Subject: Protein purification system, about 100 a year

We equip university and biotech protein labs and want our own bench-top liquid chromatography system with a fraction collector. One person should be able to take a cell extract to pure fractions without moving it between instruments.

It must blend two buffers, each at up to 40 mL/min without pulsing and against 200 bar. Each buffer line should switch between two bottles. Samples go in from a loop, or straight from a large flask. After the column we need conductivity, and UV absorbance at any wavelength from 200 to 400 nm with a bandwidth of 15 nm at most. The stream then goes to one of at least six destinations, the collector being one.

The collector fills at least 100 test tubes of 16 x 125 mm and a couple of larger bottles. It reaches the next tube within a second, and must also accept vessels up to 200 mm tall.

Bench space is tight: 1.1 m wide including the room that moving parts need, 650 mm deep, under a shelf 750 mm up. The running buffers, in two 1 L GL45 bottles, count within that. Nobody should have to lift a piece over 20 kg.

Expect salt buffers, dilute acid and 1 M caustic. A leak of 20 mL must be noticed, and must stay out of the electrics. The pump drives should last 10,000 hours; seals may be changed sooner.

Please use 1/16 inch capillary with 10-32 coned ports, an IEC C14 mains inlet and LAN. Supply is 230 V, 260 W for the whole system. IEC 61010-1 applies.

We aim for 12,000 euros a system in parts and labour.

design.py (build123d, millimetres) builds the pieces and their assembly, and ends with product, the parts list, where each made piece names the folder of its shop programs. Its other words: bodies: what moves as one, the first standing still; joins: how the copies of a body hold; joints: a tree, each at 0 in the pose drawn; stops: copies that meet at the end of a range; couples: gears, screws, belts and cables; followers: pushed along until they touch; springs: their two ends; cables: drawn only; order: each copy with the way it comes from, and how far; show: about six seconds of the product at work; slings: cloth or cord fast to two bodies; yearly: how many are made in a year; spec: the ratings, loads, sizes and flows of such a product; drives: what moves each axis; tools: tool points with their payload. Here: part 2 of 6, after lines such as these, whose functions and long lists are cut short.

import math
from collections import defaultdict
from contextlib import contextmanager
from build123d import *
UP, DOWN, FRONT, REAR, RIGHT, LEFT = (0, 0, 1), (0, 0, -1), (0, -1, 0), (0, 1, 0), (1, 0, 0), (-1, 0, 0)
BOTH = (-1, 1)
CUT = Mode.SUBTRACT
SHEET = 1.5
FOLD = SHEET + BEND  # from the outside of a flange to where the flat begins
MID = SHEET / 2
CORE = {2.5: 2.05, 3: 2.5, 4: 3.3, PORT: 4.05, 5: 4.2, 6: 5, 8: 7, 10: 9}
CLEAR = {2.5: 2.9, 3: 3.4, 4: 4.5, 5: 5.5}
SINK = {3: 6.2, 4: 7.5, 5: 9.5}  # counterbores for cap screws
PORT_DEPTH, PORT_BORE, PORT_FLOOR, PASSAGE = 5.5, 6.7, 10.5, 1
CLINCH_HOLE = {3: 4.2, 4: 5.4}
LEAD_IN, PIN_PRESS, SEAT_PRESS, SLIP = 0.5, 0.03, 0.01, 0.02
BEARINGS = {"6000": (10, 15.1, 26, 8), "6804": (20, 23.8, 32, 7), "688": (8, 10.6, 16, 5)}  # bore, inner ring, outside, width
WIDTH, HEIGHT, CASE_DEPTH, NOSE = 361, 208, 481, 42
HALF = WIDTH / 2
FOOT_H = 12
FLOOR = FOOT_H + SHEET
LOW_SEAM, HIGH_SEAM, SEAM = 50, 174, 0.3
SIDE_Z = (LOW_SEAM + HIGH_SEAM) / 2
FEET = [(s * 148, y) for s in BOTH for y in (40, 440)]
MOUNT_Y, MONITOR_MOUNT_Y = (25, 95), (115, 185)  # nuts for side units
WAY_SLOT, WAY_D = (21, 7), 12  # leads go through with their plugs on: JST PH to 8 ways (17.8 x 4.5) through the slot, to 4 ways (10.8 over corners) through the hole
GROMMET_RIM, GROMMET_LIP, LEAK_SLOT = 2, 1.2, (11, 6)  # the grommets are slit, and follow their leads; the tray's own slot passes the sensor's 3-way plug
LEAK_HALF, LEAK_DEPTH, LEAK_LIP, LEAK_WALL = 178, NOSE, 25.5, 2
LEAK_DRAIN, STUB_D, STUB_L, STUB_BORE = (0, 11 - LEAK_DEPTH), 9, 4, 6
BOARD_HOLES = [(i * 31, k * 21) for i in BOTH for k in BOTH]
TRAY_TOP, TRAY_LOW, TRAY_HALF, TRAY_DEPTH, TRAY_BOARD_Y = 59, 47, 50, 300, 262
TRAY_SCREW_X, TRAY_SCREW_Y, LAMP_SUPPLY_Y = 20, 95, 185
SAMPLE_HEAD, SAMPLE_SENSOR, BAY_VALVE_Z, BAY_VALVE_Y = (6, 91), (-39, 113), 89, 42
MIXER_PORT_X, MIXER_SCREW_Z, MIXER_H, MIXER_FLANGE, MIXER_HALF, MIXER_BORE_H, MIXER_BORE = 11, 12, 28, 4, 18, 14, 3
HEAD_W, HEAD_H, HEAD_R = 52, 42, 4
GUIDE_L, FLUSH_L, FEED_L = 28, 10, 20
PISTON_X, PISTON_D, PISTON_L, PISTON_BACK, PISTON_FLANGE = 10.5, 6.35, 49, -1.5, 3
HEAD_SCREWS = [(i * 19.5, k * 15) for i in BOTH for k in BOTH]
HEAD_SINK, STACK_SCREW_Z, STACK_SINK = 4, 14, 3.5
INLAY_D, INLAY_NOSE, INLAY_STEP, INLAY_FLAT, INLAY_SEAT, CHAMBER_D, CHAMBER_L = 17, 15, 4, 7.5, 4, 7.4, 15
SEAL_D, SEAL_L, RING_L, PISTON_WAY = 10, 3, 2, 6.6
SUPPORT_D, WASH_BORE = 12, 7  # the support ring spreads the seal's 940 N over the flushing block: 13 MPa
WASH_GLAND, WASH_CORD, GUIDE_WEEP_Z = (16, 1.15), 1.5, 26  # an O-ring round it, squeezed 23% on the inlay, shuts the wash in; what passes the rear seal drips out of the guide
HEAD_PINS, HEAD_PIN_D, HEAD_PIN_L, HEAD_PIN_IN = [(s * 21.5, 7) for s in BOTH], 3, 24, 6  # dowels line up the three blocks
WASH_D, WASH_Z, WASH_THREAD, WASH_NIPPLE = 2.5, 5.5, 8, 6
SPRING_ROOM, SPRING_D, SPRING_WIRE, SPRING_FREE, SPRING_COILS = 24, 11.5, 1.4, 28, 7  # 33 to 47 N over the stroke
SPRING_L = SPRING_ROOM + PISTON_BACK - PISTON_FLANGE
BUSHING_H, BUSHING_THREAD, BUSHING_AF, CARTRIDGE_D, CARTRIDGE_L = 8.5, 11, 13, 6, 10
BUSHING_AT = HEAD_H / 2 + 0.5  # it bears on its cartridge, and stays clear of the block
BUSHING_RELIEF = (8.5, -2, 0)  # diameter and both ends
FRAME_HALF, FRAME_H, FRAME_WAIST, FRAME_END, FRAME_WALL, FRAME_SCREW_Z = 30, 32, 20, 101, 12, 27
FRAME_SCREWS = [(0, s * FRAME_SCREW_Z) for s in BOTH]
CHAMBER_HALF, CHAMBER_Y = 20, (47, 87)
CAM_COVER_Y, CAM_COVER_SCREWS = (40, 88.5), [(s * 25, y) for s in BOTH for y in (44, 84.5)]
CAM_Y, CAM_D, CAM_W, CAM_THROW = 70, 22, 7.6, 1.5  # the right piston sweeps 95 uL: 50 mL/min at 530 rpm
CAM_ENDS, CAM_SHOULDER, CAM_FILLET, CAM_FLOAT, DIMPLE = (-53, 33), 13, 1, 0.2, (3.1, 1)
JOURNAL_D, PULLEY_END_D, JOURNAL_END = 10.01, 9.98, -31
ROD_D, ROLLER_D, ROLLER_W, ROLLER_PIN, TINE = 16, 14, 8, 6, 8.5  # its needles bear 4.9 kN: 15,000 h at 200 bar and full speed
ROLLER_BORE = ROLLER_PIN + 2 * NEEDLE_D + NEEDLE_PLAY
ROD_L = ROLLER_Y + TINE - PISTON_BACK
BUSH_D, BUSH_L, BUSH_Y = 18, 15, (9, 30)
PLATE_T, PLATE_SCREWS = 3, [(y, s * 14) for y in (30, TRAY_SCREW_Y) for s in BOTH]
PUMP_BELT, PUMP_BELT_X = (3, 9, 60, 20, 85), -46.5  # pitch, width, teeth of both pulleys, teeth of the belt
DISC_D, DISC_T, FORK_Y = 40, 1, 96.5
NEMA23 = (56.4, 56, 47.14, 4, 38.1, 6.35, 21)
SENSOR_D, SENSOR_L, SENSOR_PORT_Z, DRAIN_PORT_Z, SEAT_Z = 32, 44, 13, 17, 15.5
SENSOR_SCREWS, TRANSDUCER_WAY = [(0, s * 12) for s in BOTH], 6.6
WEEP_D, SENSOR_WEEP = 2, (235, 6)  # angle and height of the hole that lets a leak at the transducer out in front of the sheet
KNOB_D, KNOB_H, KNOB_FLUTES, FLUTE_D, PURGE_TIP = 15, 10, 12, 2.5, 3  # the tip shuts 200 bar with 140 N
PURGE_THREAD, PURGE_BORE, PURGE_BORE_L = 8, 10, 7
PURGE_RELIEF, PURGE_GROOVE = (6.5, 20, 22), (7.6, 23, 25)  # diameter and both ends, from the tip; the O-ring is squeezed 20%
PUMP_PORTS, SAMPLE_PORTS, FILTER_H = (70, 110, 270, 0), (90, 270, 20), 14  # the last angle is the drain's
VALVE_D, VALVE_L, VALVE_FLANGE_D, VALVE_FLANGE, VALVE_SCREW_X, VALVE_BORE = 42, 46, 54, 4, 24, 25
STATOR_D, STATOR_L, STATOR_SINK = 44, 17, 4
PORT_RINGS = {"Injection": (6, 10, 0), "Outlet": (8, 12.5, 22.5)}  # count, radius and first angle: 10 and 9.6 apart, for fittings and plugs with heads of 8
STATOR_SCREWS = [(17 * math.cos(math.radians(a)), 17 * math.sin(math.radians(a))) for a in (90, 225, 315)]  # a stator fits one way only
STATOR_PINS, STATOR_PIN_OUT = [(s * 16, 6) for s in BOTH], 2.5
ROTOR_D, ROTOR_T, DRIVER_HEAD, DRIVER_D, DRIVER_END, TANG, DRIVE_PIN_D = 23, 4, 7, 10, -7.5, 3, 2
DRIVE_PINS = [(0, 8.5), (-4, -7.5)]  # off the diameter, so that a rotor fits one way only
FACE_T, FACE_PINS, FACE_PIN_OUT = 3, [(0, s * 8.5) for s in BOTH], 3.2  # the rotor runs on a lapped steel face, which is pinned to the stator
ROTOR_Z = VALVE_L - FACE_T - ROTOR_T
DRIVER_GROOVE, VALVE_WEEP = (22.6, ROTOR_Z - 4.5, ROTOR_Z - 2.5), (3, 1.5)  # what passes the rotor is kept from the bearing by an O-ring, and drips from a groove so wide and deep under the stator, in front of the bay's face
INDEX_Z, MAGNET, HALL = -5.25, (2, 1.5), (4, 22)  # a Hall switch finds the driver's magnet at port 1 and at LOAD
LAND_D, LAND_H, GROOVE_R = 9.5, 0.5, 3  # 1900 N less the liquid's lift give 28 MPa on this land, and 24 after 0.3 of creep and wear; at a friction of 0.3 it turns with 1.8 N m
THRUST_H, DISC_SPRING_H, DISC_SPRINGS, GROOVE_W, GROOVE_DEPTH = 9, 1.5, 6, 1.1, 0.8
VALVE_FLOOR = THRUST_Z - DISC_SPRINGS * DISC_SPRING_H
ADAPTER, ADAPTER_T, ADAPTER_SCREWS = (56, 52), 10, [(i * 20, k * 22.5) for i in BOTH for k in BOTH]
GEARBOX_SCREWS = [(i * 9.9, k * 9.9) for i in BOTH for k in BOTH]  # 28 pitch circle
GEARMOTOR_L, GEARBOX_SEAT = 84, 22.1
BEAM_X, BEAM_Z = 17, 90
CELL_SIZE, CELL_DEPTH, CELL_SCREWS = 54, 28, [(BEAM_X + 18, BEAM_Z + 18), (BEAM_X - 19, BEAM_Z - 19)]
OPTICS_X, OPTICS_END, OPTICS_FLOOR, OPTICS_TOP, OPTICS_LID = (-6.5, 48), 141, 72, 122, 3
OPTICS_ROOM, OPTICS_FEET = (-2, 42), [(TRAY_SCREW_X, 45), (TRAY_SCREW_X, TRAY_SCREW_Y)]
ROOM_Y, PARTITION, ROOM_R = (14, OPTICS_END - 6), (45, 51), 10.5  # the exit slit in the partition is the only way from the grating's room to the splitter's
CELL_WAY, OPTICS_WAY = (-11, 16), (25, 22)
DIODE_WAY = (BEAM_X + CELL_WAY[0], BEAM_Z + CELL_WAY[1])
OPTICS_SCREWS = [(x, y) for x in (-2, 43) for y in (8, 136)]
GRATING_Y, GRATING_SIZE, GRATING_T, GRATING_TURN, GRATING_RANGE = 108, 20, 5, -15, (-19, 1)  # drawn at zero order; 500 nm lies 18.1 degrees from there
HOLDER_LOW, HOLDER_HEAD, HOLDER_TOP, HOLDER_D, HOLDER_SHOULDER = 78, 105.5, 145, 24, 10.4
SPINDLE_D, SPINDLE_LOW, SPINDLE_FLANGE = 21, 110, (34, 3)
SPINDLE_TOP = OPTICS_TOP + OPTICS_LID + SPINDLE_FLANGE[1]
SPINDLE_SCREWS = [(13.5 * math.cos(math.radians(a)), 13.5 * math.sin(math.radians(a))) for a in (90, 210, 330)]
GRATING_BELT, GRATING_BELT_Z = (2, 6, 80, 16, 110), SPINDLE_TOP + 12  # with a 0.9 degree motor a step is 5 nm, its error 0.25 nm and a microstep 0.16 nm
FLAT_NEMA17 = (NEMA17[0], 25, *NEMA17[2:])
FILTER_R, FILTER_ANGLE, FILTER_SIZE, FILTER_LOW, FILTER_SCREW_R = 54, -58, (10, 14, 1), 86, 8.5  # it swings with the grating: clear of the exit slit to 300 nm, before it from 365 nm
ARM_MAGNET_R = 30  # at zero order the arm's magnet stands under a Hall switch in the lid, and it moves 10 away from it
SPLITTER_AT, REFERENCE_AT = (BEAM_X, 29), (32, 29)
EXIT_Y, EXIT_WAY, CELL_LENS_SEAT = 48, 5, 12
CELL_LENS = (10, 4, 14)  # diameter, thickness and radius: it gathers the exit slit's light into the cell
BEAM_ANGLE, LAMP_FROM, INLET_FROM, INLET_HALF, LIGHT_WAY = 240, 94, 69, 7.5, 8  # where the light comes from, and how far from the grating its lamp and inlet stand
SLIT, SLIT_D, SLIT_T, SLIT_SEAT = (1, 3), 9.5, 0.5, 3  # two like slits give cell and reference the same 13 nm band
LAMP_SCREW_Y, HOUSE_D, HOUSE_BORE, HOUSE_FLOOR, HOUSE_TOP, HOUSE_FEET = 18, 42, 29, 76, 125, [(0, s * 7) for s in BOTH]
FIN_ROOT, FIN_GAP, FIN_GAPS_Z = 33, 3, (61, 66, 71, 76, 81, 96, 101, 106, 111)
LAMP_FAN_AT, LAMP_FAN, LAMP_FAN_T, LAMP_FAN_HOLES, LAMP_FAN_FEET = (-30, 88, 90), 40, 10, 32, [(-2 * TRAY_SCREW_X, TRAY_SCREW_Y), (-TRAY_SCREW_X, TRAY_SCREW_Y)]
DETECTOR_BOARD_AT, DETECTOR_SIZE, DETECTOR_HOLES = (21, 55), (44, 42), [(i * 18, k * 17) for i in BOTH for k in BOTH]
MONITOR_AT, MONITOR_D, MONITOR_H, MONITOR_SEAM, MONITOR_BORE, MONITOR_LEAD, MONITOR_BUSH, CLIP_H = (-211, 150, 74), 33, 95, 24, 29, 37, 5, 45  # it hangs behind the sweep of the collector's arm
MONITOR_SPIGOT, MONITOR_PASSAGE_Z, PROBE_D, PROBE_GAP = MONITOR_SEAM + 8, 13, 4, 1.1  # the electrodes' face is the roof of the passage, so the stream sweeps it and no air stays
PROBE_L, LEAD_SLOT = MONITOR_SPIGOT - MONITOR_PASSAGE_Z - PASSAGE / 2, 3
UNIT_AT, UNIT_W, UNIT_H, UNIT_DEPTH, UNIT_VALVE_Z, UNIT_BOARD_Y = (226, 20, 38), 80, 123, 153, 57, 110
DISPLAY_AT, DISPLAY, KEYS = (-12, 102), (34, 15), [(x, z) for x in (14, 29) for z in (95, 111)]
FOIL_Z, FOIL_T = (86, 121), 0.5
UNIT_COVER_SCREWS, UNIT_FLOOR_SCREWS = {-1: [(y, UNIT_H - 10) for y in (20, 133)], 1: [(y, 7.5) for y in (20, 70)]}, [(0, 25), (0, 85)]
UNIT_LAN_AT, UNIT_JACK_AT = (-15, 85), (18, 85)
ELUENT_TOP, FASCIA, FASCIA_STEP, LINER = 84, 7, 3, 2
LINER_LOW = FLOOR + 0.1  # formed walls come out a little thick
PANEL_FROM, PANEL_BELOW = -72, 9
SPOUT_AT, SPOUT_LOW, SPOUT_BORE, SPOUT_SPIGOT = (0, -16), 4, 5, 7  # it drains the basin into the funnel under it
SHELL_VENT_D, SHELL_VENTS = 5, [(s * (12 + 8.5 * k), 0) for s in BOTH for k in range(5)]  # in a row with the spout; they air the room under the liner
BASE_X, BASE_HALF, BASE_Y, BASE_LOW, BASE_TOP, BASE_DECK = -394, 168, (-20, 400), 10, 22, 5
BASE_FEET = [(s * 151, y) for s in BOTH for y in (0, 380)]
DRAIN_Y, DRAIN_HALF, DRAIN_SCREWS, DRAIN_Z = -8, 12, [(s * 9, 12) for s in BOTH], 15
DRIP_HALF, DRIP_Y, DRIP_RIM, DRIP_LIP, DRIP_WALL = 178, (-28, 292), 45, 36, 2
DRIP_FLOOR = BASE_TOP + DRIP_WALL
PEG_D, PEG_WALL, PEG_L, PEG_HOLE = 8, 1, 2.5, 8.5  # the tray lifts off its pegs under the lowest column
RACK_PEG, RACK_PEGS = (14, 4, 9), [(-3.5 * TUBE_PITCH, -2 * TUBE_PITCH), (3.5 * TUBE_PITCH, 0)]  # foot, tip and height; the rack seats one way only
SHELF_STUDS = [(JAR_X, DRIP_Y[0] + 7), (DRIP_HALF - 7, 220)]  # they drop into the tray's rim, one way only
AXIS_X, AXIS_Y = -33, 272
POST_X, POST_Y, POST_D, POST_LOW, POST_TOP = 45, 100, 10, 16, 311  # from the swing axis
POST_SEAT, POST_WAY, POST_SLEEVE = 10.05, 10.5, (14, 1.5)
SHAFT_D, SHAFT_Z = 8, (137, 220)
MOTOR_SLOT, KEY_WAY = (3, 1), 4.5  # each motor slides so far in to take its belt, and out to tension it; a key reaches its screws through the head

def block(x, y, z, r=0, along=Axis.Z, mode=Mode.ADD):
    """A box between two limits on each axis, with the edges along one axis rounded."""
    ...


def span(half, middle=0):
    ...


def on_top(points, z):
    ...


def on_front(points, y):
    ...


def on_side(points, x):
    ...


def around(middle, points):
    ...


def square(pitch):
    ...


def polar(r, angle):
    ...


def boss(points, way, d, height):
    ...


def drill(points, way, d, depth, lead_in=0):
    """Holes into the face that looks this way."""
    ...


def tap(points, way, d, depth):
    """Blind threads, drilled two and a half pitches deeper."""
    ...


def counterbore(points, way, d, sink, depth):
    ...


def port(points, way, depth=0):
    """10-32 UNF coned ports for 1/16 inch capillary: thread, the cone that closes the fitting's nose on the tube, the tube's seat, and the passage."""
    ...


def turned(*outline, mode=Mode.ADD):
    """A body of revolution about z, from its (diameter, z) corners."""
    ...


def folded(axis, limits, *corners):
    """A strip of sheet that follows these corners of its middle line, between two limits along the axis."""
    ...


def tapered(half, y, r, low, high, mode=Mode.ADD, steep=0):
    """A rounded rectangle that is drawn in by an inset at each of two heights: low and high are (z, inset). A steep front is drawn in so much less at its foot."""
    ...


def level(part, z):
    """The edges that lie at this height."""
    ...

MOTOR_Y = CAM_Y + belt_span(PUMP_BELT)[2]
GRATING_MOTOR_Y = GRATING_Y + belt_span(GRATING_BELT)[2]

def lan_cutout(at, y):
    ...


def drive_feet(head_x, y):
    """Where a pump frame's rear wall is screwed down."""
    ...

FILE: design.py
# ================================================================ Pump drive

def make_pump_frame():
    seat, width = BEARINGS["6000"][2:]
    with BuildPart() as frame:
        block(span(FRAME_HALF), (SHEET, FRAME_END), span(FRAME_H), 2)
        for s in BOTH:
            block(span(FRAME_HALF), (SHEET + FRAME_WALL, FRAME_END - FRAME_WALL), (s * FRAME_WAIST, s * FRAME_H), mode=CUT)
        block(span(CHAMBER_HALF), CHAMBER_Y, span(FRAME_H), 6, mode=CUT)
        drill([(s * PISTON_X, SHEET, 0) for s in BOTH], FRONT, BUSH_D, CHAMBER_Y[0] + 6, LEAD_IN)
        drill([(-FRAME_HALF, CAM_Y, 0)], LEFT, seat, FRAME_HALF + CHAMBER_HALF + width + CAM_FLOAT, LEAD_IN)
        drill([(FRAME_HALF, CAM_Y, 0)], RIGHT, seat - 5, FRAME_HALF - CHAMBER_HALF)
        tap(on_front(HEAD_SCREWS, SHEET), FRONT, 4, 11)
        tap(on_front(FRAME_SCREWS, SHEET), FRONT, 4, 7.5)
        tap(on_side(PLATE_SCREWS, -FRAME_HALF), LEFT, 4, 8)
        tap([(FRAME_HALF, FORK_Y, 0)], RIGHT, 3, 6.5)
        for s in BOTH:
            tap(on_top(CAM_COVER_SCREWS, s * FRAME_WAIST), (0, 0, s), 3, 5.5)
        tap(on_top(drive_feet(0, 0), -FRAME_H), DOWN, 3, 7.5)
    return frame.part


def make_cam_cover():
    with BuildPart() as cover:  # two of them, on liquid gasket, keep the grease in the cam chamber
        block(span(FRAME_HALF - 0.5), CAM_COVER_Y, (0, SHEET), 3)
        drill(on_top(CAM_COVER_SCREWS, SHEET), UP, CLEAR[3], SHEET)
    return cover.part


def make_pump_motor_plate():
    flange, _, holes, thread, pilot, *_ = NEMA23
    start, end = PLATE_SCREWS[0][0] - 8, MOTOR_Y + flange / 2 + 4
    with BuildPart() as plate:
        with BuildSketch():
            with Locations(((start + end) / 2, 0)):
                RectangleRounded(end - start, flange + 4, 4)
            with Locations((CAM_Y, 0)):
                Circle(10.5, mode=CUT)  # its rim holds the bearing's outer ring
            with Locations(*PLATE_SCREWS):
                Circle(CLEAR[4] / 2, mode=CUT)
            with Locations((MOTOR_Y, 0)):  # slots tension the belt
                SlotCenterToCenter(3, pilot + 0.4, mode=CUT)
                with Locations(*square(holes)):
                    SlotCenterToCenter(3, CLEAR[thread], mode=CUT)
        extrude(amount=PLATE_T)
    return plate.part


def main_lift(angle):
    """From the camshaft's axis to the main piston's roller, which an eccentric moves. It delivers from -90 to 90 degrees."""
    x, y = polar(CAM_THROW, angle)
    return y + math.sqrt(((CAM_D + ROLLER_D) / 2) ** 2 - x**2)


def second_lift(angle):
    """The same for the second piston. It stores what the main piston gives above the mean flow and makes up the rest, so that the flow is the same at every angle."""
    angle = (angle + 90) % 360 - 90
    return 2 * main_lift(0) - main_lift(min(angle, 90)) + 2 * CAM_THROW * angle / 360


def second_cam(step=10):
    """Points on the cam that gives this lift: a roller's radius inside the path of the roller's axis."""
    path = lambda angle: Vector(*polar(second_lift(angle), 180 - angle))
    return [path(a) + (path(a + 0.1) - path(a - 0.1)).normalized().cross(Vector(UP)) * (ROLLER_D / 2) for a in range(0, 360, step)]


def make_camshaft():
    (left, right), shoulders = CAM_ENDS, (BEARINGS["6000"][3] - FRAME_HALF, CHAMBER_HALF)
    screw = pulley_spot(PUMP_BELT, 0, 90).orientation.Z
    with BuildPart() as shaft:
        turned((0, left), (PULLEY_END_D - 1, left), (PULLEY_END_D, left + LEAD_IN), (PULLEY_END_D, JOURNAL_END), (JOURNAL_D, JOURNAL_END), (JOURNAL_D, shoulders[0]),
               (CAM_SHOULDER, shoulders[0]), (CAM_SHOULDER, shoulders[1]), (JOURNAL_D, shoulders[1]), (JOURNAL_D, right - LEAD_IN), (JOURNAL_D - 1, right), (0, right))
        drill([(*polar(BEARINGS["6000"][0] / 2, screw), PUMP_BELT_X + pulley_sizes("Cam pulley")[-1])], (*polar(1, screw), 0), *DIMPLE)  # for the pulley's set screw
        boss([(0, CAM_THROW, PISTON_X - CAM_W / 2)], UP, CAM_D, CAM_W)
        with BuildSketch(Plane.XY.offset(-PISTON_X - CAM_W / 2)):  # finish-milled and polished, as the grinder makes only round cams
            with BuildLine():
                Spline(*second_cam(), periodic=True)
            make_face()
        extrude(amount=CAM_W, dir=UP)
        fillet(shaft.edges().filter_by(GeomType.CIRCLE).filter_by(lambda e: abs(2 * e.radius - CAM_SHOULDER) < 0.01 and abs(e.center().Z) < PISTON_X + CAM_W), CAM_FILLET)
        tap([(0, 0, right)], UP, 4, 6)
    return shaft.part


def make_push_rod():
    d, nose = ROD_D - 0.04, 8
    with BuildPart() as rod:
        turned((0, 0), (nose - 1, 0), (nose, LEAD_IN), (nose, nose), (d - 1, nose), (d, nose + LEAD_IN), (d, ROD_L - LEAD_IN), (d - 1, ROD_L), (0, ROD_L))
        block(span(ROLLER_W / 2 + 0.1), span(ROD_D), (ROD_L - TINE - ROLLER_D / 2 - 1, ROD_L), mode=CUT)  # the cam runs in the fork and keeps the rod from turning
        drill([(ROD_D / 2, 0, ROD_L - TINE)], RIGHT, ROLLER_PIN - PIN_PRESS, ROD_D)
    return rod.part


def make_roller():
    edge = 0.3
    with BuildPart() as roller:  # its bore is the needles' outer raceway
        turned((ROLLER_BORE, 0), (ROLLER_D - 2 * edge, 0), (ROLLER_D, edge), (ROLLER_D, ROLLER_W - edge), (ROLLER_D - 2 * edge, ROLLER_W), (ROLLER_BORE, ROLLER_W))
    return roller.part


def make_position_disc():
    with BuildPart() as disc:
        with BuildSketch():
            Circle(DISC_D / 2)
            Circle(CLEAR[4] / 2, mode=CUT)
            with Locations((0, DISC_D / 2)):
                Rectangle(3, 12, mode=CUT)  # marks the change of pistons
        extrude(amount=DISC_T)
    return disc.part


# ================================================================ Pump head: z points forward from each block's rear face

CYLINDERS = [(s * PISTON_X, 0) for s in BOTH]
STACK_SCREWS = [(0, s * STACK_SCREW_Z) for s in BOTH]


def head_block(length):
    block(span(HEAD_W / 2), span(HEAD_H / 2), (0, length), HEAD_R)
    drill(on_top(HEAD_SCREWS, length), UP, CLEAR[4], length)


def make_piston_guide():
    with BuildPart() as guide:
        head_block(GUIDE_L)
        drill(on_top(CYLINDERS, 0), DOWN, 13, SPRING_ROOM, LEAD_IN)  # spring rooms
        drill(on_top(CYLINDERS, 0), DOWN, PISTON_WAY, GUIDE_L)
        drill([(x, -HEAD_H / 2, GUIDE_WEEP_Z) for x, _ in CYLINDERS], FRONT, WEEP_D, HEAD_H / 2)
        drill(on_top(HEAD_PINS, GUIDE_L), UP, HEAD_PIN_D + SLIP, HEAD_PIN_L - HEAD_PIN_IN - FLUSH_L + 1, LEAD_IN)
        counterbore(on_top(STACK_SCREWS, 0), DOWN, 3, STACK_SINK, GUIDE_L)
    return guide.part


def make_flushing_block():
    with BuildPart() as flush:
        head_block(FLUSH_L)
        drill(on_top(CYLINDERS, FLUSH_L), UP, WASH_BORE, FLUSH_L)
        drill(on_top(CYLINDERS, FLUSH_L), UP, SUPPORT_D, RING_L)
        drill(on_top(CYLINDERS, FLUSH_L), UP, *WASH_GLAND)
        drill(on_top(HEAD_PINS, FLUSH_L), UP, HEAD_PIN_D + SLIP, FLUSH_L, LEAD_IN)
        drill(on_top(CYLINDERS, 0), DOWN, SEAL_D, SEAL_L, LEAD_IN)
        drill(on_top(STACK_SCREWS, FLUSH_L), UP, CLEAR[3], FLUSH_L)
        mouths = [(x, HEAD_H / 2, WASH_Z) for x, _ in CYLINDERS]  # the wash goes down to one piston, across, and up from the other
        tap(mouths, REAR, 4, WASH_THREAD + 1)
        drill(mouths, REAR, WASH_D, HEAD_H / 2)
        drill([(-HEAD_W / 2, 0, WASH_Z)], LEFT, WASH_D, HEAD_W / 2 + PISTON_X)
        drill([(-HEAD_W / 2, 0, WASH_Z)], LEFT, 3, 7)
    return flush.part


def make_feed_block():
    with BuildPart() as feed:
        head_block(FEED_L)
        drill(on_top(HEAD_SCREWS, FEED_L), UP, SINK[4], HEAD_SINK)
        drill(on_top(CYLINDERS, 0), DOWN, INLAY_NOSE, FEED_L)
        drill(on_top(CYLINDERS, 0), DOWN, INLAY_D, FEED_L - INLAY_STEP, LEAD_IN)
        tap(on_top(STACK_SCREWS, 0), DOWN, 3, 6.5)
        drill(on_top(HEAD_PINS, 0), DOWN, HEAD_PIN_D - 2 * SEAT_PRESS, HEAD_PIN_IN + 1)
        for s in BOTH:
            mouths = [(x, s * HEAD_H / 2, FEED_L / 2) for x, _ in CYLINDERS]
            drill(mouths, (0, s, 0), 10, BUSHING_THREAD + 1)
            drill(mouths, (0, s, 0), CORE[10], HEAD_H / 2)
    return feed.part


def make_cylinder_inlay():
    d, nose, step = INLAY_D - 0.03, INLAY_NOSE - 0.1, FEED_L - INLAY_STEP
    with BuildPart() as inlay:
        turned((0, 0), (d, 0), (d, step), (nose, step), (nose, FEED_L - LEAD_IN), (nose - 1, FEED_L), (0, FEED_L))
        drill([(0, 0, 0)], DOWN, CHAMBER_D, CHAMBER_L)
        drill([(0, 0, 0)], DOWN, SEAL_D, SEAL_L + RING_L, LEAD_IN)  # one bore centres both the seal and its sapphire ring
        for s in BOTH:  # seats of the cartridges
            block(span(d), (s * INLAY_FLAT, s * d), (INLAY_SEAT, step), mode=CUT)
            drill([(0, s * INLAY_FLAT, FEED_L / 2)], (0, s, 0), PASSAGE, INLAY_FLAT)
    return inlay.part


def make_support_ring():
    with BuildPart() as support:
        boss([(0, 0, 0)], UP, SUPPORT_D - 0.1, RING_L)
        drill([(0, 0, 0)], DOWN, WASH_BORE, RING_L)
    return support.part


def make_port_bushing():
    corners, (relief, low, _), seat = 14.5, BUSHING_RELIEF, INLAY_FLAT + CARTRIDGE_L - BUSHING_AT
    with BuildPart() as bushing:
        turned((0, -BUSHING_THREAD), (relief, -BUSHING_THREAD), (10, 0.75 - BUSHING_THREAD), (10, low), (relief, low), (relief, 0), (corners, 0), (corners, BUSHING_H - 1), (corners - 2, BUSHING_H), (0, BUSHING_H))
        with BuildSketch():
            Circle(corners)
            RegularPolygon(BUSHING_AF / 2, 6, major_radius=False, mode=CUT)
        extrude(amount=BUSHING_H, mode=CUT)
        drill([(0, 0, -BUSHING_THREAD)], DOWN, CARTRIDGE_D + 0.1, BUSHING_THREAD + seat)
        port([(0, 0, BUSHING_H)], UP, BUSHING_H - seat)
    return bushing.part


def make_piston_spring():
    with BuildPart() as spring:
        turned((SPRING_D, 0), (SPRING_D, SPRING_L), (SPRING_D - 2 * SPRING_WIRE, SPRING_L), (SPRING_D - 2 * SPRING_WIRE, 0))
    return spring.part


# ================================================================ Pressure sensors and mixer

def sensor_ports(angles):
    return [(a, SENSOR_PORT_Z) for a in angles[:-1]] + [(angles[-1], DRAIN_PORT_Z)]


def sensor_block(angles):
    with BuildPart() as body:
        turned((0, 0), (SENSOR_D, 0), (SENSOR_D, SENSOR_L - 6), (SENSOR_D - 2, SENSOR_L - 5), (24, SENSOR_L - 5), (24, SENSOR_L - 1), (22, SENSOR_L), (0, SENSOR_L))
        port([(0, 0, 0)], DOWN)  # for the transducer
        drill([(*polar(SENSOR_D / 2, SENSOR_WEEP[0]), SENSOR_WEEP[1])], (*polar(1, SENSOR_WEEP[0]), 0), WEEP_D, SENSOR_D / 2)
        tap(on_top(SENSOR_SCREWS, 0), DOWN, 3, 7.5)
        drill([(0, 0, SENSOR_L)], UP, PURGE_BORE, PURGE_BORE_L, LEAD_IN)
        drill([(0, 0, SENSOR_L)], UP, PURGE_THREAD, SENSOR_L - SEAT_Z - 2.5)
        drill([(0, 0, SENSOR_L)], UP, CORE[PURGE_THREAD], SENSOR_L - SEAT_Z)
        drill([(0, 0, SENSOR_L)], UP, 2, SENSOR_L)
        for angle, z in sensor_ports(angles):
            port([(*polar(SENSOR_D / 2, angle), z)], (*polar(1, angle), 0), SENSOR_D / 2)
    return body.part


def make_pump_sensor_block():
    return sensor_block(PUMP_PORTS)


def make_sample_sensor_block():
    return sensor_block(SAMPLE_PORTS)


def make_purge_screw():
    knob, tip, stem, high = KNOB_D, PURGE_TIP, PURGE_BORE - 0.1, SENSOR_L - SEAT_Z + 1
    with BuildPart() as screw:  # its tip shuts the passage to the drain port
        turned((0, 0), (tip, 0), (tip, 3), (PURGE_THREAD - 2, 3), (PURGE_THREAD, 4), (PURGE_THREAD, PURGE_RELIEF[2]), (stem, PURGE_RELIEF[2]), (stem, high),
               (knob - 1, high), (knob, high + 0.5), (knob, high + KNOB_H - 1), (knob - 2, high + KNOB_H), (0, high + KNOB_H))
        drill([(*polar(knob / 2 + 0.4, k * 360 / KNOB_FLUTES), high + KNOB_H) for k in range(KNOB_FLUTES)], UP, FLUTE_D, KNOB_H)
        for d, start, end in (PURGE_RELIEF, PURGE_GROOVE):
            turned((d, start), (stem, start), (stem, end), (d, end), mode=CUT)
    return screw.part


def make_mixer():
    with BuildPart() as mixer:
        block(span(MIXER_HALF), span(MIXER_SCREW_Z + 4), (0, MIXER_FLANGE), 3)
        block(span(MIXER_HALF), span(8), (0, MIXER_H), 3)
        drill([(0, s * MIXER_SCREW_Z, MIXER_FLANGE) for s in BOTH], UP, CLEAR[3], MIXER_FLANGE)
        port([(s * MIXER_PORT_X, 0, MIXER_H) for s in BOTH], UP, MIXER_H - MIXER_BORE_H)
        drill([(MIXER_HALF, 0, MIXER_BORE_H)], RIGHT, MIXER_BORE, MIXER_HALF + MIXER_PORT_X + 2)  # holds the mixing elements, and is shut by a welded plug
    return mixer.part


# ================================================================ Rotary valves

def valve_cutout(z, y):
    drill([(0, y, z)], FRONT, 28, SHEET)
    drill(on_front(around((0, z), ADAPTER_SCREWS + [(s * VALVE_SCREW_X, 0) for s in BOTH]), y), FRONT, CLEAR[3], SHEET)


def make_valve_bracket():
    with BuildPart() as bracket:
        folded("x", span(32), (BAY_VALVE_Y + MID, BAY_VALVE_Z + 30), (BAY_VALVE_Y + MID, TRAY_TOP + MID), (TRAY_SCREW_Y + 10, TRAY_TOP + MID))
        valve_cutout(BAY_VALVE_Z, BAY_VALVE_Y)
        drill([(s * TRAY_SCREW_X, TRAY_SCREW_Y, TRAY_TOP) for s in BOTH], DOWN, CLINCH_HOLE[3], SHEET)
    return bracket.part


def make_valve_adapter():
    with BuildPart() as adapter:
        block(span(ADAPTER[0] / 2), span(ADAPTER[1] / 2), (0, ADAPTER_T), 4)
        drill([(0, 0, 0)], DOWN, GEARBOX_SEAT, 2.5, LEAD_IN)  # takes the gearbox's pilot
        drill([(0, 0, 0)], DOWN, 14, ADAPTER_T)
        counterbore(on_top(GEARBOX_SCREWS, ADAPTER_T), UP, 3, 3.5, ADAPTER_T)
        drill([(0, ADAPTER[1] / 2, INDEX_Z + SHEET + ADAPTER_T)], REAR, HALL[0] + 0.1, ADAPTER[1] / 2)
        drill(on_top(ADAPTER_SCREWS + [(s * VALVE_SCREW_X, 0) for s in BOTH], ADAPTER_T), UP, 3, ADAPTER_T)
    return adapter.part


def make_valve_body():
    with BuildPart() as body:
        turned((0, 0), (VALVE_FLANGE_D, 0), (VALVE_FLANGE_D, VALVE_FLANGE), (VALVE_D, VALVE_FLANGE), (VALVE_D, VALVE_L - LEAD_IN), (VALVE_D - 1, VALVE_L), (0, VALVE_L))
        drill([(0, 0, VALVE_L)], UP, VALVE_BORE, VALVE_L - VALVE_FLOOR, LEAD_IN)
        drill([(0, 0, 0)], DOWN, DRIVER_D + 0.5, VALVE_L)
        drill([(s * VALVE_SCREW_X, 0, VALVE_FLANGE) for s in BOTH], UP, CLEAR[3], VALVE_FLANGE)
        tap(on_top(STATOR_SCREWS, VALVE_L), UP, 4, 8)
        drill(on_top(STATOR_PINS, VALVE_L), UP, DRIVE_PIN_D - 2 * SEAT_PRESS, 5)
        block(span(VALVE_WEEP[0] / 2), (-VALVE_D, 0), (VALVE_L - VALVE_WEEP[1], VALVE_L), mode=CUT)
    return body.part


def make_valve_driver():
    d, top = DRIVER_D - 0.03, ROTOR_Z
    with BuildPart() as driver:
        turned((0, DRIVER_END), (d - 1, DRIVER_END), (d, DRIVER_END + LEAD_IN), (d, top - DRIVER_HEAD), (VALVE_BORE - 0.2, top - DRIVER_HEAD), (VALVE_BORE - 0.2, top - LEAD_IN), (VALVE_BORE - 1.2, top), (0, top))
        groove, low, high = DRIVER_GROOVE
        turned((groove, low), (VALVE_BORE, low), (VALVE_BORE, high), (groove, high), mode=CUT)
        block(span(d), span(TANG / 2 + 0.05), (DRIVER_END, DRIVER_END + 7), mode=CUT)  # for the gearbox's tang
        drill([(0, DRIVER_D / 2, INDEX_Z)], REAR, MAGNET[0] + 0.05, MAGNET[1] + 0.2)
        drill(on_top(DRIVE_PINS, top), UP, DRIVE_PIN_D - 2 * SEAT_PRESS, 5.5)
    return driver.part


def rotor_seal(grooves):
    with BuildPart() as rotor:
        turned((0, 0), (ROTOR_D, 0), (ROTOR_D, ROTOR_T - LAND_H), (LAND_D, ROTOR_T - LAND_H), (LAND_D, ROTOR_T), (0, ROTOR_T))
        drill(on_top(DRIVE_PINS, 0), DOWN, DRIVE_PIN_D + 0.05, ROTOR_T - LAND_H)
        with BuildSketch(Plane.XY.offset(ROTOR_T)):
            for a, b in grooves:
                SlotCenterPoint(((a[0] + b[0]) / 2, (a[1] + b[1]) / 2), b, GROOVE_W)
        extrude(amount=-GROOVE_DEPTH, mode=CUT)
    return rotor.part


def make_injection_rotor():
    return rotor_seal([(polar(GROOVE_R, a), polar(GROOVE_R, a + 60)) for a in (0, 120, 240)])


def make_outlet_rotor():
    return rotor_seal([((0, 0), polar(GROOVE_R, PORT_RINGS["Outlet"][2]))])


def port_angles(kind):
    count, _, first = PORT_RINGS[kind]
    return [first + k * 360 / count for k in range(count)]


def stator_face(kind):
    """The rotor runs on its flat side, where the passages end square; its land seals on the stator and doesn't slide."""
    with BuildPart() as face:
        turned((0, 0), (ROTOR_D, 0), (ROTOR_D, FACE_T - LAND_H), (LAND_D, FACE_T - LAND_H), (LAND_D, FACE_T), (0, FACE_T))
        drill(on_top([polar(GROOVE_R, angle) for angle in port_angles(kind)] + [(0, 0)] * (kind == "Outlet"), FACE_T), UP, PASSAGE, FACE_T)
        drill(on_top(FACE_PINS, FACE_T), UP, DRIVE_PIN_D - 2 * SEAT_PRESS, FACE_T)
    return face.part


def make_injection_face():
    return stator_face("Injection")


def make_outlet_face():
    return stator_face("Outlet")

def stator(kind):
    """A ring of ports, whose passages slant inward to the face's holes, and one in the middle, which is the outlet valve's inlet and blind in the other."""
    radius = PORT_RINGS[kind][1]
    with BuildPart() as head:
        turned((0, 0), (STATOR_D, 0), (STATOR_D, STATOR_L - 1), (STATOR_D - 2, STATOR_L), (0, STATOR_L))
        port([(0, 0, STATOR_L)], UP, STATOR_L * (kind == "Outlet"))
        for angle in port_angles(kind):
            port([(*polar(radius, angle), STATOR_L)], UP)
            mouth = Vector(*polar(GROOVE_R, angle), 0)
            way = mouth - Vector(*polar(radius, angle), STATOR_L - PORT_FLOOR)
            drill([mouth + way.normalized()], way, PASSAGE, way.length + 1.2)
        counterbore(on_top(STATOR_SCREWS, STATOR_L), UP, 4, STATOR_SINK, STATOR_L)
        drill(on_top(STATOR_PINS, 0), DOWN, DRIVE_PIN_D + 0.05, STATOR_PIN_OUT + 0.5)
        drill(on_top(FACE_PINS, 0), DOWN, DRIVE_PIN_D + 0.05, FACE_PIN_OUT + 0.5)
    return head.part


def make_injection_stator():
    return stator("Injection")


def make_outlet_stator():
    return stator("Outlet")


# ================================================================ UV detector

def on_beam(distance, aside=0):
    """A point of the light's way from the lamp, so far before the grating and so far to its left."""
    (x, y), (a, b) = polar(distance, BEAM_ANGLE), polar(aside, BEAM_ANGLE - 90)
    return BEAM_X + x + a, GRATING_Y + y + b


TO_LAMP = (*polar(1, BEAM_ANGLE), 0)
PIVOT = Pos(BEAM_X, GRATING_Y, 0) * Rot(0, 0, GRATING_TURN)
GRATING_BELT_PLANE = Pos(BEAM_X, GRATING_Y, GRATING_BELT_Z) * Rot(0, 0, 90)
GRATING_INDEX = (*around((BEAM_X, GRATING_Y), [polar(ARM_MAGNET_R, GRATING_TURN + FILTER_ANGLE)])[0], HOLDER_HEAD + SHEET + 1)


def grating_pulleys():
    return [GRATING_BELT_PLANE * pulley_spot(GRATING_BELT, k, -90) * OVER for k in (0, 1)]


def make_optical_housing():
    with BuildPart() as housing:  # light enters only through the slit
        with BuildSketch(Plane.XY.offset(TRAY_TOP)) as plan:
            with Locations((OPTICS_X[0], SHEET)):
                Rectangle(OPTICS_X[1] - OPTICS_X[0], OPTICS_END - SHEET, align=(Align.MIN, Align.MIN))
            fillet(plan.vertices(), 4)
            Polygon(on_beam(INLET_FROM, INLET_HALF), on_beam(INLET_FROM, -20), on_beam(20, -20), on_beam(20, INLET_HALF), align=None)
            fillet(plan.vertices().filter_by(lambda v: abs(v.X - OPTICS_X[0]) < 0.01 and 10 < v.Y < GRATING_Y), 10.5)
        extrude(amount=OPTICS_TOP - TRAY_TOP)
        for y in zip(ROOM_Y, PARTITION):
            block(OPTICS_ROOM, y, (OPTICS_FLOOR, OPTICS_TOP), ROOM_R, mode=CUT)
        tap(on_top(OPTICS_SCREWS, OPTICS_TOP), UP, 3, 6.5)
        tap(on_top(OPTICS_FEET, TRAY_TOP), DOWN, 3, 7.5)
        drill(on_top(around((0, 9), [SPLITTER_AT, REFERENCE_AT]), OPTICS_FLOOR), UP, 3, OPTICS_FLOOR - TRAY_TOP)
        tap(on_front(CELL_SCREWS, SHEET), FRONT, 4, 8)
        drill([(*on_beam(INLET_FROM), BEAM_Z)], TO_LAMP, LIGHT_WAY, INLET_FROM - 25)
        drill([(*on_beam(INLET_FROM), BEAM_Z)], TO_LAMP, SLIT_D + 0.1, SLIT_SEAT)
        for d, y in ((CELL_LENS[0] + 0.1, CELL_LENS_SEAT), (SLIT_D + 0.1, EXIT_Y), (EXIT_WAY, PARTITION[1])):  # seats of the lens and the exit slit
            drill([(BEAM_X, SHEET, BEAM_Z)], FRONT, d, y - SHEET)
        drill(on_front([DIODE_WAY], SHEET), FRONT, WAY_D, 24)  # for the signal diode's lead
        drill(on_front([DIODE_WAY], SHEET), FRONT, WAY_D + GROMMET_RIM + 0.5, GROMMET_LIP + 0.3)
    return housing.part


def make_lamp_house():
    with BuildPart() as house:  # it stands free of the optics, in its own fan's air
        boss([(0, 0, TRAY_TOP)], UP, HOUSE_D, HOUSE_TOP - TRAY_TOP)
        for z in FIN_GAPS_Z:
            turned((FIN_ROOT, z), (HOUSE_D, z), (HOUSE_D, z + FIN_GAP), (FIN_ROOT, z + FIN_GAP), mode=CUT)
        drill([(0, 0, HOUSE_TOP)], UP, HOUSE_BORE, HOUSE_TOP - HOUSE_FLOOR, LEAD_IN)
        drill([(*polar(-HOUSE_D / 2, BEAM_ANGLE), BEAM_Z)], (*polar(-1, BEAM_ANGLE), 0), 5, HOUSE_D / 2)
        tap([(0, s * LAMP_SCREW_Y, HOUSE_TOP) for s in BOTH], UP, 3, 6.5)
        tap(on_top(HOUSE_FEET, TRAY_TOP), DOWN, 3, 7.5)
    return house.part


def make_fan_bracket():
    x, y, z = LAMP_FAN_AT
    with BuildPart() as bracket:
        folded("x", span(LAMP_FAN / 2 + 1, x), (y + MID, z + LAMP_FAN / 2 + 1), (y + MID, TRAY_TOP + MID), (TRAY_SCREW_Y + 7, TRAY_TOP + MID))
        drill([LAMP_FAN_AT], FRONT, LAMP_FAN - 4, SHEET)
        drill(on_front(around((x, z), square(LAMP_FAN_HOLES)), y), FRONT, CLEAR[3], SHEET)
        drill(on_top(LAMP_FAN_FEET, TRAY_TOP), DOWN, CLINCH_HOLE[3], SHEET)
    return bracket.part


def make_optical_lid():
    side, _, holes, thread, pilot, *_ = FLAT_NEMA17
    with BuildPart() as lid:  # the grating's motor hangs under it, behind the housing
        block(OPTICS_X, (SHEET + 1, round(GRATING_MOTOR_Y + side / 2 + 2)), (0, OPTICS_LID), 4)
        drill(on_top(OPTICS_SCREWS, OPTICS_LID), UP, CLEAR[3], OPTICS_LID)
        drill([(BEAM_X, GRATING_Y, OPTICS_LID)], UP, SPINDLE_D, OPTICS_LID)
        drill(on_top(around(DETECTOR_BOARD_AT, DETECTOR_HOLES) + around((BEAM_X, GRATING_Y), SPINDLE_SCREWS), OPTICS_LID), UP, 3, OPTICS_LID)
        drill([(*OPTICS_WAY, OPTICS_LID)], UP, WAY_D, OPTICS_LID)
        drill([(*GRATING_INDEX[:2], OPTICS_LID)], UP, HALL[0] + 0.1, OPTICS_LID)
        with BuildSketch(), Locations((BEAM_X, GRATING_MOTOR_Y - (MOTOR_SLOT[0] - MOTOR_SLOT[1]) / 2)):  # slots tension the belt
            SlotCenterToCenter(sum(MOTOR_SLOT), pilot + 0.4, rotation=90)
            with Locations(*square(holes)):
                SlotCenterToCenter(sum(MOTOR_SLOT), CLEAR[thread], rotation=90)
        extrude(amount=OPTICS_LID, mode=CUT)
    return lid.part


def make_spindle_housing():
    (flange, thick), d, (_, _, seat, width) = SPINDLE_FLANGE, SPINDLE_D - 0.05, BEARINGS["688"]
    with BuildPart() as housing:  # the grating's two bearings
        turned((0, SPINDLE_LOW), (d - 1, SPINDLE_LOW), (d, SPINDLE_LOW + LEAD_IN), (d, SPINDLE_TOP - thick), (flange, SPINDLE_TOP - thick), (flange, SPINDLE_TOP), (0, SPINDLE_TOP))
        drill([(0, 0, SPINDLE_TOP)], UP, seat - 2.5, SPINDLE_TOP - SPINDLE_LOW)
        drill([(0, 0, SPINDLE_TOP)], UP, seat - SEAT_PRESS, width, LEAD_IN)
        drill([(0, 0, SPINDLE_LOW)], DOWN, seat - SEAT_PRESS, width, LEAD_IN)
        drill(on_top(SPINDLE_SCREWS, SPINDLE_TOP), UP, CLEAR[3], thick)
    return housing.part


def make_grating_holder():
    step, d = BEAM_Z + GRATING_SIZE / 2 + 0.5, SHAFT_D - SLIP
    x, y, z = (PIVOT.inverse() * grating_pulleys()[0] * Pos(SHAFT_D / 2, 0, pulley_sizes("Grating pulley")[-1])).position
    with BuildPart() as holder:
        turned((0, HOLDER_LOW), (HOLDER_D, HOLDER_LOW), (HOLDER_D, HOLDER_HEAD), (HOLDER_SHOULDER, HOLDER_HEAD), (HOLDER_SHOULDER, SPINDLE_LOW), (d, SPINDLE_LOW),
               (d, HOLDER_TOP - LEAD_IN), (d - 1, HOLDER_TOP), (0, HOLDER_TOP))
        block(span(HOLDER_D), (-HOLDER_D, GRATING_T), (HOLDER_LOW, step), mode=CUT)  # the grating's face lies on the axis
        drill([(x, y, z)], (x, y, 0), *DIMPLE)  # for the pulley's set screw
        tap([(0, FILTER_SCREW_R, HOLDER_HEAD)], UP, 3, 5.5)
    return holder.part


def make_filter_arm():
    high, out = HOLDER_HEAD + MID, FILTER_R - MID
    with BuildPart() as arm:
        folded("y", span(FILTER_SIZE[0] / 2 - 1), (0, high), (out, high), (out, FILTER_LOW + FILTER_SIZE[1] - 4))
        boss([(0, 0, HOLDER_HEAD)], UP, HOLDER_D + 2, SHEET)
        drill([(0, 0, HOLDER_HEAD)], DOWN, HOLDER_SHOULDER + 0.2, SHEET)
        drill([(*polar(FILTER_SCREW_R, 90 - FILTER_ANGLE), HOLDER_HEAD)], DOWN, CLEAR[3], SHEET)
        drill([(ARM_MAGNET_R, 0, HOLDER_HEAD)], DOWN, MAGNET[0] + 0.1, SHEET)
    return arm.part


def make_cell_holder():
    half, screws = CELL_SIZE / 2, around((-BEAM_X, -BEAM_Z), CELL_SCREWS)
    with BuildPart() as holder:
        with BuildSketch() as plan:
            RectangleRounded(CELL_SIZE, CELL_SIZE, 6)
            with Locations((0, -half)):  # the cell's port end
                RectangleRounded(35, 16, 2)
            fillet(plan.vertices().filter_by(lambda v: abs(v.Y + half) < 0.01 and abs(v.X) < 18), 3.3)
        extrude(amount=CELL_DEPTH)
        block(span(half), (-half - 8, -half), (CELL_DEPTH - 4, CELL_DEPTH), mode=CUT)
        block(span(12), (-half - 8, 12), (0, 16), 3.5, mode=CUT)
        block(span(12), (-half - 8, 0), (0, 16), mode=CUT)
        block((CELL_WAY[0] - 8, 0), (0, CELL_WAY[1] + 8), (0, 22), 4.5, mode=CUT)
        drill([(0, 0, 16)], DOWN, 9.2, 7)
        drill(on_top(screws, CELL_DEPTH), UP, CLEAR[4], CELL_DEPTH)
        drill([(*screws[0], CELL_DEPTH)], UP, 12, 5.5)
    return holder.part


# ================================================================ Side units

def make_monitor_bracket():
    x, y, z = MONITOR_AT
    reach = MONITOR_D / 2 + 1 + MID
    with BuildPart() as bracket:
        folded("y", span(14, y), (-HALF - MID, SIDE_Z + 6), (-HALF - MID, z - MID), (x - reach, z - MID), (x - reach, z + CLIP_H))
        folded("y", (y - 14, y + 50), (-HALF - MID, SIDE_Z + 7), (-HALF - MID, z - MID), (x - 10, z - MID))  # wide enough for a knock
        block((-HALF - SHEET, -HALF), (MONITOR_MOUNT_Y[0] - 7, MONITOR_MOUNT_Y[1] + 7), span(7, SIDE_Z), 2, Axis.X)
        folded("x", (x + 7, x + 17), (y - reach - 1, z + CLIP_H), (y - reach - 1, z - MID), (y, z - MID))  # clear of the front port's fitting
        drill([(-HALF, k, SIDE_Z) for k in MONITOR_MOUNT_Y], RIGHT, CLEAR[3], SHEET)
        drill([(x, y, z)], UP, CLEAR[3], SHEET)
    return bracket.part


def make_monitor_base():
    spigot, top = MONITOR_BORE - 0.1, MONITOR_SPIGOT
    with BuildPart() as base:
        turned((0, 0), (MONITOR_D, 0), (MONITOR_D, MONITOR_SEAM - LEAD_IN), (MONITOR_D - 1, MONITOR_SEAM), (spigot, MONITOR_SEAM), (spigot, top - LEAD_IN), (spigot - 1, top), (0, top))
        tap([(0, 0, 0)], DOWN, 3, 7.5)
        drill([(0, 0, top)], UP, PROBE_D + 0.1, PROBE_L + PROBE_GAP)  # for the electrodes
        for s in BOTH:
            port([(0, s * MONITOR_D / 2, MONITOR_PASSAGE_Z)], (0, s, 0), MONITOR_D / 2)
    return base.part


def make_monitor_sleeve():
    length = MONITOR_H - MONITOR_SEAM
    with BuildPart() as sleeve:
        turned((0, 0), (MONITOR_D, 0), (MONITOR_D, length - 1), (MONITOR_D - 2, length), (0, length))
        drill([(0, 0, 0)], DOWN, MONITOR_BORE, length - 3)
        drill([(0, MONITOR_D / 2, MONITOR_LEAD - MONITOR_SEAM)], REAR, MONITOR_BUSH, 4)
        block(span(LEAD_SLOT / 2), (0, MONITOR_D), (0, MONITOR_LEAD - MONITOR_SEAM), mode=CUT)  # the lead slides in from the rim, its plug on
    return sleeve.part


def make_unit_bracket():
    x, y, z = UNIT_AT
    with BuildPart() as bracket:
        folded("y", (y + 18, y + 120), (HALF + MID, SIDE_Z + 8), (HALF + MID, z - MID), (x + UNIT_W / 2 - 4, z - MID))  # between the unit's feet
        block((HALF, HALF + SHEET), (y - 2, y + 24), span(8, SIDE_Z), 2, Axis.X)
        drill([(HALF, k, SIDE_Z) for k in MOUNT_Y], LEFT, CLEAR[3], SHEET)
        drill(on_top(around((x, y), UNIT_FLOOR_SCREWS), z), UP, CLEAR[3], SHEET)
    return bracket.part


def make_unit_chassis():
    inner, top = UNIT_W / 2 - SHEET, UNIT_H - SHEET - 0.2
    with BuildPart() as chassis:
        folded("x", span(inner - FOLD - 0.5), (MID, top), (MID, MID), (UNIT_DEPTH - MID, MID), (UNIT_DEPTH - MID, top))
        for y in (0, UNIT_DEPTH - SHEET):
            block(span(inner - 0.2), (y, y + SHEET), (FOLD + 1, top), 2, Axis.Y)
        folded("y", (6, UNIT_DEPTH - 6), (MID - inner, top - FOLD), (MID - inner, MID), (inner - MID, MID), (inner - MID, 12))
        valve_cutout(UNIT_VALVE_Z, 0)
        block(span(DISPLAY[0] / 2 + 0.2, DISPLAY_AT[0]), (0, SHEET), span(DISPLAY[1] / 2 + 0.2, DISPLAY_AT[1]), mode=CUT)
        drill(on_front(KEYS, 0), FRONT, 3.4, SHEET)
        for s in BOTH:
            drill(on_side(UNIT_COVER_SCREWS[s], s * inner), (s, 0, 0), CLINCH_HOLE[3], SHEET)
        drill(on_top(UNIT_FLOOR_SCREWS, 0), DOWN, CLINCH_HOLE[3], SHEET)
        drill(on_top(around((0, UNIT_BOARD_Y), BOARD_HOLES), 0), DOWN, CLINCH_HOLE[3], SHEET)
        drill(on_front([UNIT_JACK_AT], UNIT_DEPTH), REAR, 8.2, SHEET)
        lan_cutout(UNIT_LAN_AT, UNIT_DEPTH)
    return chassis.part


def make_key_foil():
    with BuildPart() as foil:
        block(span(UNIT_W / 2 - 2), (-FOIL_T, 0), FOIL_Z, 1.5, Axis.Y)
        block(span(DISPLAY[0] / 2, DISPLAY_AT[0]), (-FOIL_T, 0), span(DISPLAY[1] / 2, DISPLAY_AT[1]), 1, Axis.Y, CUT)
        drill(on_front(KEYS, -FOIL_T), FRONT, 3.4, FOIL_T)
    return foil.part


def make_drip_chute():
    high, back, left, right = 12, 32, -30, 38
    with BuildPart() as chute:  # drawn level; it is glued on aslope, and its open spout ends over the pump's leak tray
        with BuildSketch() as plan:
            Polygon((left, 0), (-38, -25), (-56, -25), (-56, -41), (-38, -41), (-22, -75), (right, -75), (right, 0), align=None)
        extrude(amount=high)
        with BuildSketch(Plane.XY.offset(LEAK_WALL)):
            add(plan.sketch_local)
            offset(amount=-LEAK_WALL)
        extrude(amount=high, mode=CUT)
        block((-60, -52), (-39, -27), (LEAK_WALL, high + 1), mode=CUT)
        with BuildSketch(Plane.YZ.offset(left)):  # back, against the chassis; its top sheds forward
            Polygon((-LEAK_WALL, 0), (0, 0), (0, back), (-LEAK_WALL, back - 1.2), align=None)
        extrude(amount=right - left, dir=RIGHT)
    return chute.part


def make_unit_cover():
    side = UNIT_W / 2 - MID
    with BuildPart() as cover:  # the chassis closes the side that faces the stack
        folded("y", (0, UNIT_DEPTH), (-side, UNIT_H - 16), (-side, UNIT_H - MID), (side, UNIT_H - MID), (side, 0.5))
        for s in BOTH:
            drill(on_side(UNIT_COVER_SCREWS[s], s * UNIT_W / 2), (s, 0, 0), CLEAR[3], SHEET)
    return cover.part


# ================================================================ Eluent tray

ELUENT_Y = (FASCIA - NOSE, CASE_DEPTH)


def make_tray_shell():
    top, low, (front, rear) = ELUENT_TOP - LINER - SEAM, FOOT_H + MID, ELUENT_Y
    with BuildPart() as shell:
        folded("y", (front + FOLD + 0.5, rear - FOLD - 0.5), (MID - HALF, top), (MID - HALF, low), (HALF - MID, low), (HALF - MID, top))
        folded("x", span(HALF - FOLD - 0.5), (front + MID, top), (front + MID, low), (rear - MID, low), (rear - MID, top))
        for s in BOTH:  # the sides close the corners
            block((s * (HALF - SHEET), s * HALF), ELUENT_Y, (FOOT_H + FOLD + 1, top))
        drill(on_top(FEET, FLOOR), UP, CLINCH_HOLE[4], SHEET)
        drill(on_top([SPOUT_AT], FLOOR), UP, STUB_D + 3, SHEET)
        drill(on_top(around(SPOUT_AT, SHELL_VENTS), FLOOR), UP, SHELL_VENT_D, SHEET)
    return shell.part


def basin(inset, low, high):
    """The eluent tray's hollow, from outside (inset 0) or inside."""
    with BuildPart() as hollow:  # its front is steep, so that its floor reaches the spout
        tapered(HALF - 14, (ELUENT_Y[0] + 6, ELUENT_Y[1] - 14), 42, (low, 24 + inset), (high, inset), steep=20.3)
        fillet(level(hollow, low), 5 - inset)
    return hollow.part


def make_tray_liner():
    with BuildPart() as liner:
        block(span(HALF), (ELUENT_Y[0] + SEAM, ELUENT_Y[1]), (ELUENT_TOP - LINER, ELUENT_TOP))
        add(basin(0, LINER_LOW, ELUENT_TOP))
        add(basin(LINER, LINER_LOW + LINER, ELUENT_TOP), mode=CUT)
        for z, radius in ((ELUENT_TOP - LINER, 3), (ELUENT_TOP, 3 + LINER)):
            fillet(level(liner, z).filter_by(lambda e: abs(e.center().X) < HALF - 1 and ELUENT_Y[0] + 1 < e.center().Y < ELUENT_Y[1] - 1), radius)
        drill(on_top([SPOUT_AT], LINER_LOW), DOWN, SPOUT_SPIGOT + 0.1, LINER)
    return liner.part


def make_tray_spout():
    with BuildPart() as spout:  # it is cemented into the liner's floor, and ends flush with it
        turned((SPOUT_BORE, SPOUT_LOW), (STUB_D - 1, SPOUT_LOW), (STUB_D, SPOUT_LOW + LEAD_IN), (STUB_D, FLOOR), (SPOUT_SPIGOT, FLOOR), (SPOUT_SPIGOT, LINER_LOW + LINER), (SPOUT_BORE, LINER_LOW + LINER))
    return spout.part


def make_tray_fascia():
    height = ELUENT_TOP - FOOT_H
    with BuildPart() as fascia:
        block(span(HALF), (0, height), (0, FASCIA - FASCIA_STEP), 1)
        with BuildSketch() as panel:
            with Locations((PANEL_FROM, 0)):
                Rectangle(HALF - PANEL_FROM, height - PANEL_BELOW, align=(Align.MIN, Align.MIN))
            fillet(panel.vertices(), 1)
        extrude(amount=FASCIA)
    return fascia.part


# ================================================================ Collector: base, trays and rack

POSTS = [(s * POST_X, POST_Y) for s in BOTH]
BASE_POSTS = around((AXIS_X, AXIS_Y), POSTS)


def base_casting(stock=0):
    """The ribbed frame as cast, with this much stock on its underside."""
    rim, rib, low, under, draft = 7, 5, BASE_LOW - stock, BASE_TOP - BASE_DECK, 2
    with BuildSketch() as pockets:
        with Locations((0, sum(BASE_Y) / 2)):
            Rectangle(2 * (BASE_HALF - rim), BASE_Y[1] - BASE_Y[0] - 2 * rim)
            with Locations(*[(AXIS_X + x, 0) for x, _ in POSTS]):
                Rectangle(rib, 500, mode=CUT)
        with Locations((0, 120), (0, 250)):
            Rectangle(500, rib, mode=CUT)
        with Locations(*[(x + math.copysign(5, x), y + math.copysign(5, y - 1)) for x, y in BASE_FEET]):
            Rectangle(34, 34, mode=CUT)
        with Locations(*[(x, y + 8) for x, y in BASE_POSTS]):
            Rectangle(26, 42, mode=CUT)
        Rectangle(48, 44, mode=CUT)
        fillet(pockets.vertices(), 4)
    with BuildPart() as casting:
        tapered(BASE_HALF, BASE_Y, 8, (low, 0.035 * (BASE_TOP - low)), (BASE_TOP, 0))
        for face in pockets.faces():
            extrude(Pos(0, 0, low) * face, amount=under - low, dir=UP, taper=draft, mode=CUT)
        fillet(level(casting, under), 2)
    return casting.part


def make_collector_base():
    with BuildPart() as base:
        add(base_casting())
        block(span(DRAIN_HALF + 0.5), (BASE_Y[0] - 10, 3), (BASE_LOW, BASE_TOP), 4.5, mode=CUT)
        drill(on_top(BASE_FEET, BASE_TOP), UP, 6, BASE_TOP)
        drill(on_top(DRAIN_SCREWS, BASE_TOP), UP, 3, BASE_TOP)
        drill([(AXIS_X, AXIS_Y, BASE_TOP)], UP, PEG_HOLE, BASE_DECK)
        drill(on_top(BASE_POSTS, BASE_TOP), UP, CLEAR[5], BASE_TOP)
        drill(on_top(BASE_POSTS, BASE_TOP), UP, POST_SEAT, BASE_TOP - POST_LOW, LEAD_IN)
    return base.part


def make_drain_block():
    front = BASE_Y[0] - 3
    with BuildPart() as drain:
        block(span(DRAIN_HALF + 4), (front, 18), (BASE_LOW - 3, BASE_LOW), 2)
        block(span(DRAIN_HALF), (front, 2), (BASE_LOW - 3, BASE_TOP), 4.5)
        drill(on_top(DRAIN_SCREWS, BASE_LOW), UP, CLEAR[3], 3)
        drill([(0, DRAIN_Y, BASE_TOP)], UP, PEG_HOLE, BASE_TOP - DRAIN_Z + 3)
        drill([(0, front, DRAIN_Z)], FRONT, CORE[6], DRAIN_Y - front)
        drill([(0, front, DRAIN_Z)], FRONT, 6, 8)
    return drain.part


def drip_ridge(wall, low):
    """The ring-shaped ridge that the drip tray is formed over (wall 0), or the tray's upper skin."""
    top, lift = DRIP_RIM - DRIP_WALL + wall, BASE_TOP + wall
    with BuildPart() as ridge:
        tapered(DRIP_HALF, DRIP_Y, 22, (low, DRIP_WALL - wall - 0.09 * (DRIP_LIP - low)), (top, DRIP_WALL - wall + 0.09 * (top - DRIP_LIP)))
        tapered(DRIP_HALF, DRIP_Y, 22, (lift, 12.5 + wall), (top, 10.5 + wall), CUT)
        fillet(level(ridge, top), 1.5 + wall)
        fillet(level(ridge, lift), 4 - wall)
    return ridge.part


def make_drip_tray():
    with BuildPart() as tray:
        add(drip_ridge(DRIP_WALL, BASE_TOP - 1))
        add(drip_ridge(0, BASE_TOP - 2), mode=CUT)
        with BuildSketch(Plane.XY.offset(DRIP_LIP)):  # the lip is trimmed
            with Locations((0, sum(DRIP_Y) / 2)):
                Rectangle(500, 500)
                RectangleRounded(2 * (DRIP_HALF - 6), DRIP_Y[1] - DRIP_Y[0] - 12, 16, mode=CUT)
        extrude(amount=-DRIP_LIP, mode=CUT)
        drill([(0, DRAIN_Y, DRIP_FLOOR)], UP, PEG_D - 2 * PEG_WALL, DRIP_WALL)
        drill(on_top(SHELF_STUDS, DRIP_RIM), UP, 3.5, DRIP_WALL)
    return tray.part


def make_tray_peg():
    with BuildPart() as peg:  # it places the tray on the base, and is its drain
        boss([(0, 0, 0)], UP, PEG_D, PEG_L)
        drill([(0, 0, 0)], DOWN, PEG_D - 2 * PEG_WALL, PEG_L)
    return peg.part


def make_rear_peg():
    with BuildPart() as peg:  # it keeps the tray from turning about its drain
        turned((0, 0), (PEG_D, 0), (PEG_D, PEG_L - LEAD_IN), (PEG_D - 2 * LEAD_IN, PEG_L), (0, PEG_L))
    return peg.part


def make_rack_peg():
    foot, tip, high = RACK_PEG
    with BuildPart() as peg:  # its cone finds a rack that is set down 5 aside
        turned((0, 0), (foot, 0), (foot, SHEET), (tip, high), (0, high))
    return peg.part
